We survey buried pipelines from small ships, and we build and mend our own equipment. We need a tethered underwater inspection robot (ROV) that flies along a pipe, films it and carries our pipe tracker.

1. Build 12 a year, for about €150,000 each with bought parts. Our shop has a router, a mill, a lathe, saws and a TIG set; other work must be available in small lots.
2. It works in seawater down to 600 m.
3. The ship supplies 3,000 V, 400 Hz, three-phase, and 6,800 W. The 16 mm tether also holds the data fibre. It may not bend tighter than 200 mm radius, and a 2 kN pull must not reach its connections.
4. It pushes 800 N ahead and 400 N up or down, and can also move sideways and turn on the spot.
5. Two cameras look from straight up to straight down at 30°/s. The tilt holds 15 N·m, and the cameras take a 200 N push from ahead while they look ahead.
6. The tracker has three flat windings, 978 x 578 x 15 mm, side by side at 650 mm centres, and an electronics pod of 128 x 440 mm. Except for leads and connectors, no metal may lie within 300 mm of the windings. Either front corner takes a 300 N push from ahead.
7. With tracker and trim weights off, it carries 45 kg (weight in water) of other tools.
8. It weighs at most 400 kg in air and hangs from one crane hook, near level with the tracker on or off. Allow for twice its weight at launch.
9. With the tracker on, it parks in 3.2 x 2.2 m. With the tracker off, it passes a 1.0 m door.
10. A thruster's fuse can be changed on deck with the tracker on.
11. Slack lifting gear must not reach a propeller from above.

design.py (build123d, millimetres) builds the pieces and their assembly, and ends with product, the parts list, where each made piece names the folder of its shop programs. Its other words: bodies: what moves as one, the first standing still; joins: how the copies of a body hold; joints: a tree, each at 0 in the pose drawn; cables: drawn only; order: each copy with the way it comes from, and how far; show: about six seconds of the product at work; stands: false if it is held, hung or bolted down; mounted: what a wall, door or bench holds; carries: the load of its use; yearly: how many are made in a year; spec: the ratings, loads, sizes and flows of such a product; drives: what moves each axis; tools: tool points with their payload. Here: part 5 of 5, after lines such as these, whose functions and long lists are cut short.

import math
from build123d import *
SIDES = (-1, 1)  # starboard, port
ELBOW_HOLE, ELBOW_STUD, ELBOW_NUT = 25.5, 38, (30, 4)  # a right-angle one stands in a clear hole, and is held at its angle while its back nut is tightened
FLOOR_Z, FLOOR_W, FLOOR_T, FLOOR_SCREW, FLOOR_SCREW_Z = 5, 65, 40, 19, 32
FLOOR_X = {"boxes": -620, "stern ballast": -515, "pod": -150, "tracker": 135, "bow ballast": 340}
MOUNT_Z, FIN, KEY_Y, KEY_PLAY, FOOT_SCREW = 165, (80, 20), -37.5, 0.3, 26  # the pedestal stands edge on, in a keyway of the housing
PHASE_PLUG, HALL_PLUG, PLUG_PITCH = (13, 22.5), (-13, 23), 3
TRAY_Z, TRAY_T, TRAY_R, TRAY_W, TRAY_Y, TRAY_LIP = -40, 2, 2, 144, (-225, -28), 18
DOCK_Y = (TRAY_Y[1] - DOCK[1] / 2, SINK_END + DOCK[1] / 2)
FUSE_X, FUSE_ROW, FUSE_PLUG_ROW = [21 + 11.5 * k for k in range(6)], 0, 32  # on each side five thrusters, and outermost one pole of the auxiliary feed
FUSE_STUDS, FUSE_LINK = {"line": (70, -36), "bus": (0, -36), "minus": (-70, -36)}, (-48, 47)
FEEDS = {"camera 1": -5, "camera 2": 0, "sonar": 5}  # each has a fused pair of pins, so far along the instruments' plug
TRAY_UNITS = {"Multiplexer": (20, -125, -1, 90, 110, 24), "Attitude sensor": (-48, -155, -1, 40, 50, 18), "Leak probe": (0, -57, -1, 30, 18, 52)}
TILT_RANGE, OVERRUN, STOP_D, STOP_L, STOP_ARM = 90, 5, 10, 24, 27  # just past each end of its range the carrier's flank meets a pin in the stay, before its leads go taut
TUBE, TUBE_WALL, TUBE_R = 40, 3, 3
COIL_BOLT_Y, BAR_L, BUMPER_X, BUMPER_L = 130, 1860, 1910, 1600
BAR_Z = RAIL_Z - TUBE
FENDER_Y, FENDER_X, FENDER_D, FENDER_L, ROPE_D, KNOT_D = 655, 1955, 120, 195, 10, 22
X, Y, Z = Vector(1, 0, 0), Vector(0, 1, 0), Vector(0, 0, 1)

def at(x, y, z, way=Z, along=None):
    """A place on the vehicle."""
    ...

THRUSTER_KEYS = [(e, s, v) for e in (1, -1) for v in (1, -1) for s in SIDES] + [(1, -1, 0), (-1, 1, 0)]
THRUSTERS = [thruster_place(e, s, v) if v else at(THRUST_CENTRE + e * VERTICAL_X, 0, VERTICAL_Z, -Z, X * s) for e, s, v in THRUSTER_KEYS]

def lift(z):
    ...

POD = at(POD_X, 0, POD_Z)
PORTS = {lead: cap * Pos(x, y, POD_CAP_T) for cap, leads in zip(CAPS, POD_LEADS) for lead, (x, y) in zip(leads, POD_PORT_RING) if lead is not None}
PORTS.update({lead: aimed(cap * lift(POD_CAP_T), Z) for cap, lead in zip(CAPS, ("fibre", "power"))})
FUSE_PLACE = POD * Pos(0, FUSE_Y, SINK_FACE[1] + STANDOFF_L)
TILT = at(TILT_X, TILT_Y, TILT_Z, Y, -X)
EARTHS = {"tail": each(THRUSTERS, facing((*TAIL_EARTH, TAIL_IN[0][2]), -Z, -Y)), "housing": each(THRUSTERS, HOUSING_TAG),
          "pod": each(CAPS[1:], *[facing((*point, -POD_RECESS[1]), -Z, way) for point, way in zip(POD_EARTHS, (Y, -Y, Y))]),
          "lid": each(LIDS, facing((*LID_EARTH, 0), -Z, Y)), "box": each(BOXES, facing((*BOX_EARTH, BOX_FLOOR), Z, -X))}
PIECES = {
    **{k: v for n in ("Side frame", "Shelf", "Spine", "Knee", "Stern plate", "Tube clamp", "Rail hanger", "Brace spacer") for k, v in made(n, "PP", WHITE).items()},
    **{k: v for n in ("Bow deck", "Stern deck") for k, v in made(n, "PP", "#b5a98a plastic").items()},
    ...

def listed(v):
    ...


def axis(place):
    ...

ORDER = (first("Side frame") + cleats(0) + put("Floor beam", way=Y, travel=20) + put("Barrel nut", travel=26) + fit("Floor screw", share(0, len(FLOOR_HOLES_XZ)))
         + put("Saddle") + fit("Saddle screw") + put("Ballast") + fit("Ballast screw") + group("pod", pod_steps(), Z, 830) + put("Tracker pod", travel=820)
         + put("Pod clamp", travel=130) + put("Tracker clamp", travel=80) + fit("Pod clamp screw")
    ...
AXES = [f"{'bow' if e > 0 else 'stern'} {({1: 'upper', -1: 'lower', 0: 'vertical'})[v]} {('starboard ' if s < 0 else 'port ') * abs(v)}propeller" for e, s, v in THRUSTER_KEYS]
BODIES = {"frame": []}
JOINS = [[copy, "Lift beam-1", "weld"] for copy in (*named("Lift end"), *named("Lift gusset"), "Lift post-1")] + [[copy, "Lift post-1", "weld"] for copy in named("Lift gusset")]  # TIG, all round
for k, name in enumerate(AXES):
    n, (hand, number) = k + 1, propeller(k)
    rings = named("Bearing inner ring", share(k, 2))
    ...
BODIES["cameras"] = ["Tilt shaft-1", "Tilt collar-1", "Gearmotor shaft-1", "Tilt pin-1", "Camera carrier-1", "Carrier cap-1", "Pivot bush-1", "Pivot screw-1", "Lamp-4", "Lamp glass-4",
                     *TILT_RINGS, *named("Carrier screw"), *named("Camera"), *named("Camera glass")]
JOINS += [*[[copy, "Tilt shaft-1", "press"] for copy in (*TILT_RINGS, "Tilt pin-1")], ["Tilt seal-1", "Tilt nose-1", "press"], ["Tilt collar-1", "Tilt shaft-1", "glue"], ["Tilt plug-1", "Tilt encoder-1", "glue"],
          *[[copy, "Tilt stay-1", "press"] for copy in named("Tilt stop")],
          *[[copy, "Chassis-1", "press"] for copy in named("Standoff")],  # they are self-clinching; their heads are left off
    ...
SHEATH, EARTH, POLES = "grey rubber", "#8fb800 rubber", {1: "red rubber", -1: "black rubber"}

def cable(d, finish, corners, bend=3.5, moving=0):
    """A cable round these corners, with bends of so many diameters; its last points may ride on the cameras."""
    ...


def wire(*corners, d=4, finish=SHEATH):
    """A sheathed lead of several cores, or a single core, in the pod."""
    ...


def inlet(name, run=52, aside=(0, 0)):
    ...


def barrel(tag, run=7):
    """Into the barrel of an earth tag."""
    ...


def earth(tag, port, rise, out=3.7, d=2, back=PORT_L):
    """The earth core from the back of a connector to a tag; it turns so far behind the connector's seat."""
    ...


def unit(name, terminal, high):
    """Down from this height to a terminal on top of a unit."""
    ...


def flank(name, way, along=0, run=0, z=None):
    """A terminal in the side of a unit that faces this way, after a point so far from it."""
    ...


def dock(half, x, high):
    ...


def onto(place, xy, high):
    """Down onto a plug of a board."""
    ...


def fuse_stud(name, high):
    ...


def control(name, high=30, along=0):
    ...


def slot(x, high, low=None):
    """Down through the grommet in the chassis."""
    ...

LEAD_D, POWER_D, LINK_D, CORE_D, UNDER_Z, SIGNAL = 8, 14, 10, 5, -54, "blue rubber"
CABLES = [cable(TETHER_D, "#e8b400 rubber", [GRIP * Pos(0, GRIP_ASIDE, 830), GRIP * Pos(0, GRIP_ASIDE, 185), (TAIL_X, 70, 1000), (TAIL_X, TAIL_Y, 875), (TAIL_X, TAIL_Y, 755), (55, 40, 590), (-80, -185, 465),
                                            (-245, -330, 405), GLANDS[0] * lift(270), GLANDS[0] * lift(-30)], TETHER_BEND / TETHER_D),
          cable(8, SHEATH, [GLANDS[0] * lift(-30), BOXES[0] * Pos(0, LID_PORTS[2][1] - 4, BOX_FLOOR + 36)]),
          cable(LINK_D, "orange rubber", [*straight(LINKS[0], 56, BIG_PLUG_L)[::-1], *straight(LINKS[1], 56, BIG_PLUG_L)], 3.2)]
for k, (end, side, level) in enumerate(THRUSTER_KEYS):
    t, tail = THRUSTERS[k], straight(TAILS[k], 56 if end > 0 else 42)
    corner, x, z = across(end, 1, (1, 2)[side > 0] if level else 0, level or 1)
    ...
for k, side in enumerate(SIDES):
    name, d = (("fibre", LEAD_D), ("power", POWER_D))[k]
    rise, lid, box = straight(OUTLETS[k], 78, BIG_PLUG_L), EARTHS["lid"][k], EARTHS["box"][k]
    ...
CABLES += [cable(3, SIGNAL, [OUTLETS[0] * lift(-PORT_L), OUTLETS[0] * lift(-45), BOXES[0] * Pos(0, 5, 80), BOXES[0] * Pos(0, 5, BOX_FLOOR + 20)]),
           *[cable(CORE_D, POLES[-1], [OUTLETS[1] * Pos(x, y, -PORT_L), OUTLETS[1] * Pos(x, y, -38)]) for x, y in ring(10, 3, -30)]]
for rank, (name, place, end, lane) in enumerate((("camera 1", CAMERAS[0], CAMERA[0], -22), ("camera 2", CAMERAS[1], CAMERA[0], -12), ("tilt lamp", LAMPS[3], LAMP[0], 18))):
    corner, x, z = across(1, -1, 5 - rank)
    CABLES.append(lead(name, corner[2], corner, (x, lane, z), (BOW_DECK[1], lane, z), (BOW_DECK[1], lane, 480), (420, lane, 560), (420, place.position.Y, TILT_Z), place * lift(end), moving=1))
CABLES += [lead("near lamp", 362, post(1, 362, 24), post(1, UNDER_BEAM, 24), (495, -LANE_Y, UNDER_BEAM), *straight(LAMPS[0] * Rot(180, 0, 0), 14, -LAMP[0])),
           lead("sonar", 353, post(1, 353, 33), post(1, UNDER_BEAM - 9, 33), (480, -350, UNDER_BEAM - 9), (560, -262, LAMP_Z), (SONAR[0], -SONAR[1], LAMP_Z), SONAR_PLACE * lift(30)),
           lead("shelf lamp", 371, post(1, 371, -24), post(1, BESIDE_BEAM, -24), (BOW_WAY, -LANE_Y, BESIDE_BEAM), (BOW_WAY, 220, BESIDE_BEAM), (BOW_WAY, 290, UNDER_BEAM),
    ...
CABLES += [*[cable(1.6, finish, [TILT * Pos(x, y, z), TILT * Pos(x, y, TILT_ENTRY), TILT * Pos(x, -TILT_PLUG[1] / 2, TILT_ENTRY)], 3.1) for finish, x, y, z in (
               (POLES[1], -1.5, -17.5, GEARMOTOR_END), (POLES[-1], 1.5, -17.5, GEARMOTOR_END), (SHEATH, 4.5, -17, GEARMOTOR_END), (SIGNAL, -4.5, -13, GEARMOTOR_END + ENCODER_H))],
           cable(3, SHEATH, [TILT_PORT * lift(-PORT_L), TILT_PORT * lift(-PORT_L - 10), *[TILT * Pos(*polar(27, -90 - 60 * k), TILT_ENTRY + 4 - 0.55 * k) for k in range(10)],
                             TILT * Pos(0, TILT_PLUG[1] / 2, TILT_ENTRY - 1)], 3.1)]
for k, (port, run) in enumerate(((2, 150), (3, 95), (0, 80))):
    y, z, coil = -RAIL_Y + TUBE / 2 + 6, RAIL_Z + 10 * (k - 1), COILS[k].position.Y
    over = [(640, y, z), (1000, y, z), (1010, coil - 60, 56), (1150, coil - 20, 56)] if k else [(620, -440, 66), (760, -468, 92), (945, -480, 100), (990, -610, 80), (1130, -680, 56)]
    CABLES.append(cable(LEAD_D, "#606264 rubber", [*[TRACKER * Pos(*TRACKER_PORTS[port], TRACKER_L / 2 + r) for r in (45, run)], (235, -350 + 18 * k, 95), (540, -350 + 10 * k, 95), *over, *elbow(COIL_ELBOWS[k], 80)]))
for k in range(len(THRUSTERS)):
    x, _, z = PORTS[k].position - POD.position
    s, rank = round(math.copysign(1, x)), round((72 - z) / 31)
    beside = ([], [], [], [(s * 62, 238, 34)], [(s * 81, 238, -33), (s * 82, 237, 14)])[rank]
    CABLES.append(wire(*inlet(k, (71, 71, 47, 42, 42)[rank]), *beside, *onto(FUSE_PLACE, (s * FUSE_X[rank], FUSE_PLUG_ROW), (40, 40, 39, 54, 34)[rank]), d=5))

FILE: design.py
def heavy(pole, *corners):
    """A core of 6 mm2."""
    return wire(*corners, d=CORE_D, finish=POLES[pole])


def auxiliary(pole, pin, *corners):
    """A core of 0.75 mm2 from the plug behind an auxiliary fuse."""
    return wire(*onto(FUSE_PLACE, (pole * FUSE_X[-1], FUSE_PLUG_ROW + PLUG_PITCH * pin), 26)[::-1], *corners, d=2, finish=POLES[pole])


def round_edge(s, y):
    """Down past the edge of the fuse board, and in under the chassis."""
    return [(s * 90, y, 6), (s * 90, y, -28), (s * 70, y, UNDER_Z)]


POD_TAGS = EARTHS["pod"]
CABLES += [*[heavy(-1, *inlet("power", 56, (6 * k, -2)), (6 * k, 225, 44), (6 * k, 165, 44), *unit("Rectifier", phase, 44)) for k, phase in zip((-1, 0, 1), "UVW")],
           heavy(1, *unit("Rectifier", "plus", 16)[::-1], *unit("Main fuse", "in", 16)),
           heavy(1, *unit("Main fuse", "out", 32)[::-1], *unit("Contactor", "line", 32)),
           heavy(1, *unit("Contactor", "line", 32)[::-1], *fuse_stud("line", 52)),
           heavy(1, *unit("Contactor", "load", 32)[::-1], *fuse_stud("bus", 52)),
           heavy(-1, *unit("Rectifier", "minus", 14)[::-1], *fuse_stud("minus", 34)),
           *[heavy(s, *unit(name, terminal, high)[::-1], (s * 76, 58, high), *flank("Bus capacitor", X * s, -18, 38, -56)) for s, name, terminal, high in (
               (1, "Contactor", "load", 32), (-1, "Rectifier", "minus", 14))],
           *[auxiliary(s, 0, *round_edge(s, 202), *flank("Converter", X * s, 28)) for s in SIDES],
           auxiliary(1, 1, *round_edge(1, 207), *flank("Insulation monitor", Y, 6, 18)),
           auxiliary(-1, 1, *round_edge(-1, 207), (-42, 210, -73), (42, 210, -73), *flank("Insulation monitor", Y, 0, 14, -58)),
           auxiliary(1, -1, (88, 180, 6), (88, 45, 6), *unit("Precharge relay", "in", 6)),
           wire(*unit("Precharge relay", "out", 0)[::-1], *unit("Precharge resistor", "in", 0), d=2, finish=POLES[1]),
           heavy(1, *unit("Precharge resistor", "out", 32)[::-1], *unit("Contactor", "load", 32)),
           *[wire(*flank("Insulation monitor", Y, along, 55, z)[::-1], *corners, *barrel(tag), d=2, finish=EARTH) for along, z, corners, tag in (
               (-13, -58, [], POD_TAGS[1]), (-8, -48, [(66, 236, -48), (84, 236, -10), (60, 236, 43)], POD_TAGS[0]))],
           earth(POD_TAGS[2], PORTS["power"], 53.5, 7, CORE_D, ELBOW_STUD),
           *[earth(POD_TAGS[(PORTS[k].position - POD.position).Z < TRAY_Z], PORTS[k], 45) for k in range(len(THRUSTERS))],
           *[wire(*flank("Converter", -Y, 2 * s - 22, 5.5, UNDER_Z - 2 * s)[::-1], (-45, 110.5, UNDER_Z - 2 * s - 8), *flank("Fan", -X, 0, 20, UNDER_Z - 2 * s), d=1.6, finish=pole) for s, pole in POLES.items()],
           wire(*flank("Converter", X, 16, 45)[::-1], (75, DOCK_Y[1], UNDER_Z), (75, DOCK_Y[1], 12), *dock(1, 24, 12)),
           wire(*flank("Insulation monitor", -Y, 14, 112, UNDER_Z - 6)[::-1], (80, 0, -44), (80, -6, 20), *dock(1, 10, 20), d=2, finish=SIGNAL),
           wire(*flank("Bus isolator", -Y, -4, 80)[::-1], (-75, DOCK_Y[1], UNDER_Z), (-75, DOCK_Y[1], 12), *dock(1, -24, 12), d=3, finish=SIGNAL),
           wire(*flank("Bus isolator", -X, 0, 12, -47)[::-1], (-80, 120, -40), (-78, 120, 6), (-50, 190, 8), *onto(FUSE_PLACE, FUSE_LINK, 26), d=2, finish=SIGNAL),
           wire(*unit("Contactor", "coil", 24)[::-1], *dock(1, -8, 24), d=2), wire(*unit("Precharge relay", "control", 2)[::-1], *dock(1, 0, 2), d=2)]
# On the instruments' chassis
CABLES += [*[wire(*inlet(name, 60), *control(name, high)) for name, high in (("tilt", 50), ("shelf lamp", 60), ("tilt lamp", 50), ("stern lamp", 42))],
           wire(*inlet("near lamp"), (66, -190, 16), *control("near lamp", 42)),
           wire(*inlet("depth"), *control("depth", 24), d=2, finish=SIGNAL),
           *[wire(*inlet(name, run, aside), *corners, *control("instruments", high, FEEDS[name]), d=2.5) for name, run, aside, corners, high in (
               ("camera 1", 140, (0, 3.5), [], 34), ("camera 2", 120, (0, 3.5), [], 56), ("sonar", 45, (-3.5, 0), slot(42, -10)[::-1], 20))],
           *[wire(*inlet(name, run), *slot(x, 8)[name == "fibre":], *flank("Multiplexer", -Y, x - TRAY_UNITS["Multiplexer"][0]), d=3, finish=SIGNAL) for name, run, x in (("fibre", 75, 0), ("camera 2", 52, 14), ("camera 1", 52, 28))],
           *[wire(*inlet(name, 50, aside), *flank("Multiplexer", -Y, dx, 14, -58), d=3, finish=SIGNAL) for name, aside, dx in (("sonar", (0, 0), 36), ("tracker", (2.5, 0), 22))],
           wire(*inlet("tracker", 46, (-2.5, 0)), *slot(-24, -4, -72)[::-1], (-24, -195, 10), (0, -100, 26), *dock(0, 0, 26), d=3),
           wire(*flank("Multiplexer", -Y, -33), *slot(-13, -6)[::-1], (-22, -185, 4), *control("link", 34), d=3, finish=SIGNAL),
           wire(*flank("Attitude sensor", -Y, 5), *slot(-43, -8)[::-1], (-38, -150, -4), *control("attitude", 24), d=3, finish=SIGNAL),
           wire(*flank("Leak probe", -X, 0, 19, -66)[::-1], *slot(-34, -12, -66)[::-1], (-40, -165, -12), *control("leak", 18), d=2, finish=SIGNAL),
           *[wire(*dock(0, x, high)[::-1], *control(name, high + 30), d=d, finish=finish) for name, x, high, d, finish in (
               ("supply", 28, 8, 4, SHEATH), ("contactor", 14, 8, 2, SHEATH), ("bus", -12, 8, 3, SIGNAL), ("insulation", -28, 20, 2, SIGNAL))]]
TIED = BAR_Z + (TUBE + ROPE_D) / 2
CABLES += [cable(ROPE_D, "white fabric", corners, bend) for bend, corners in zip((4, 7, 5), (  # the spare ends of the fenders' cords
    [(BUMPER_X, 12 - FENDER_Y, TIED), (1960, -500, 150), (1850, -480, 160), (1800, -730, 110), (1680, -935, 52), (1460, -935, 52), (1490, -850, 56), (1660, -810, 62), (1790, -790, 100), (BUMPER_X, -12 - FENDER_Y, TIED)],
    [(1650, -956, 45), (1650, -975, -70), (1800, -975, -70), (1800, -956, 45)],
    [(BUMPER_X, FENDER_Y + 12, TIED), (1820, 740, 160), (1900, 900, 150), (2040, 680, 130), (2070, 450, 110), (1920, 470, 100), (BUMPER_X, FENDER_Y - 12, TIED)]))]


def thrust(ahead=0, sideways=0, turn=0, up=0):
    """Turns of each propeller for one manoeuvre; left-hand ones run the other way."""
    return {name: 720 * -s * (e * ahead - s * sideways - e * s * turn if v else -up) for name, (e, s, v) in zip(AXES, THRUSTER_KEYS)}


product = {
    "name": "Seaeye Surveyor Plus ROV with pipe tracker",
    "yearly": 12,
    "pieces": PIECES,
    "bodies": BODIES,
    "joins": JOINS,
    "joints": [*[{"name": name, "type": "hinge", "on": "frame", "moves": name, "at": listed((t * lift(MOUNT_Z)).position), "axis": listed(axis(t))} for name, t in zip(AXES, THRUSTERS)],
               {"name": "camera tilt", "type": "hinge", "on": "frame", "moves": "cameras", "at": listed(TILT.position), "axis": [0, 1, 0], "range": [-TILT_RANGE, TILT_RANGE]}],
    "drives": [*[{"joint": name, "by": [f"Stator-{k + 1}", f"Rotor-{k + 1}"], "rated": 3.2, "peak": 6.4, "speed": 1700 * 6} for k, name in enumerate(AXES)],
               {"joint": "camera tilt", "by": ["Tilt gearmotor-1", "Gearmotor shaft-1"], "rated": 10, "peak": 15, "speed": 30, "brake": True}],
    # The payload is its spare lift with tracker and trim lead off
    "tools": [{"on": "Floor beam-4", "at": listed(at(FLOOR_X["tracker"], 0, FLOOR_Z).position), "payload_kg": 45}],
    "carries": [{"on": ["Floor beam-4"], "newtons": 450}],
    # Floats above and lead below keep it upright. With oil, cables and syntactic foam it weighs 254 kg, and 348 kg with tracker and trim lead, when it floats by 5 kg and lies level within 1.4 degrees before it is trimmed
    "stands": False,
    "mounted": ["Lift link-1"],  # it hangs from the crane; the steadying ropes that keep its bow up are left off
    "cables": CABLES,
    "order": ORDER,
    "show": [{"light": True, "move": thrust(up=-1), "seconds": 1, "steady": True},
             {"move": {**thrust(ahead=2, up=-1.5), "camera tilt": 60}, "seconds": 2, "steady": True},
             {"move": {**thrust(ahead=2, sideways=1, up=-1.5), "camera tilt": 20}, "seconds": 1, "steady": True},
             {"move": {**thrust(ahead=2, sideways=1, turn=1, up=-1), "camera tilt": -45}, "seconds": 1.5, "steady": True},
             {"move": {**thrust(ahead=2, sideways=1, turn=1, up=1), "camera tilt": 0}, "seconds": 1, "steady": True}],
    "spec": {"grams": 304000,
             "volts": 3000, "watts": 6800, "ip": 68, "loads": [{"joint": "camera tilt", "newton_metres": 15}, {"on": "Camera carrier-1", "newtons": 200, "way": [-1, 0, 0]}]},
}
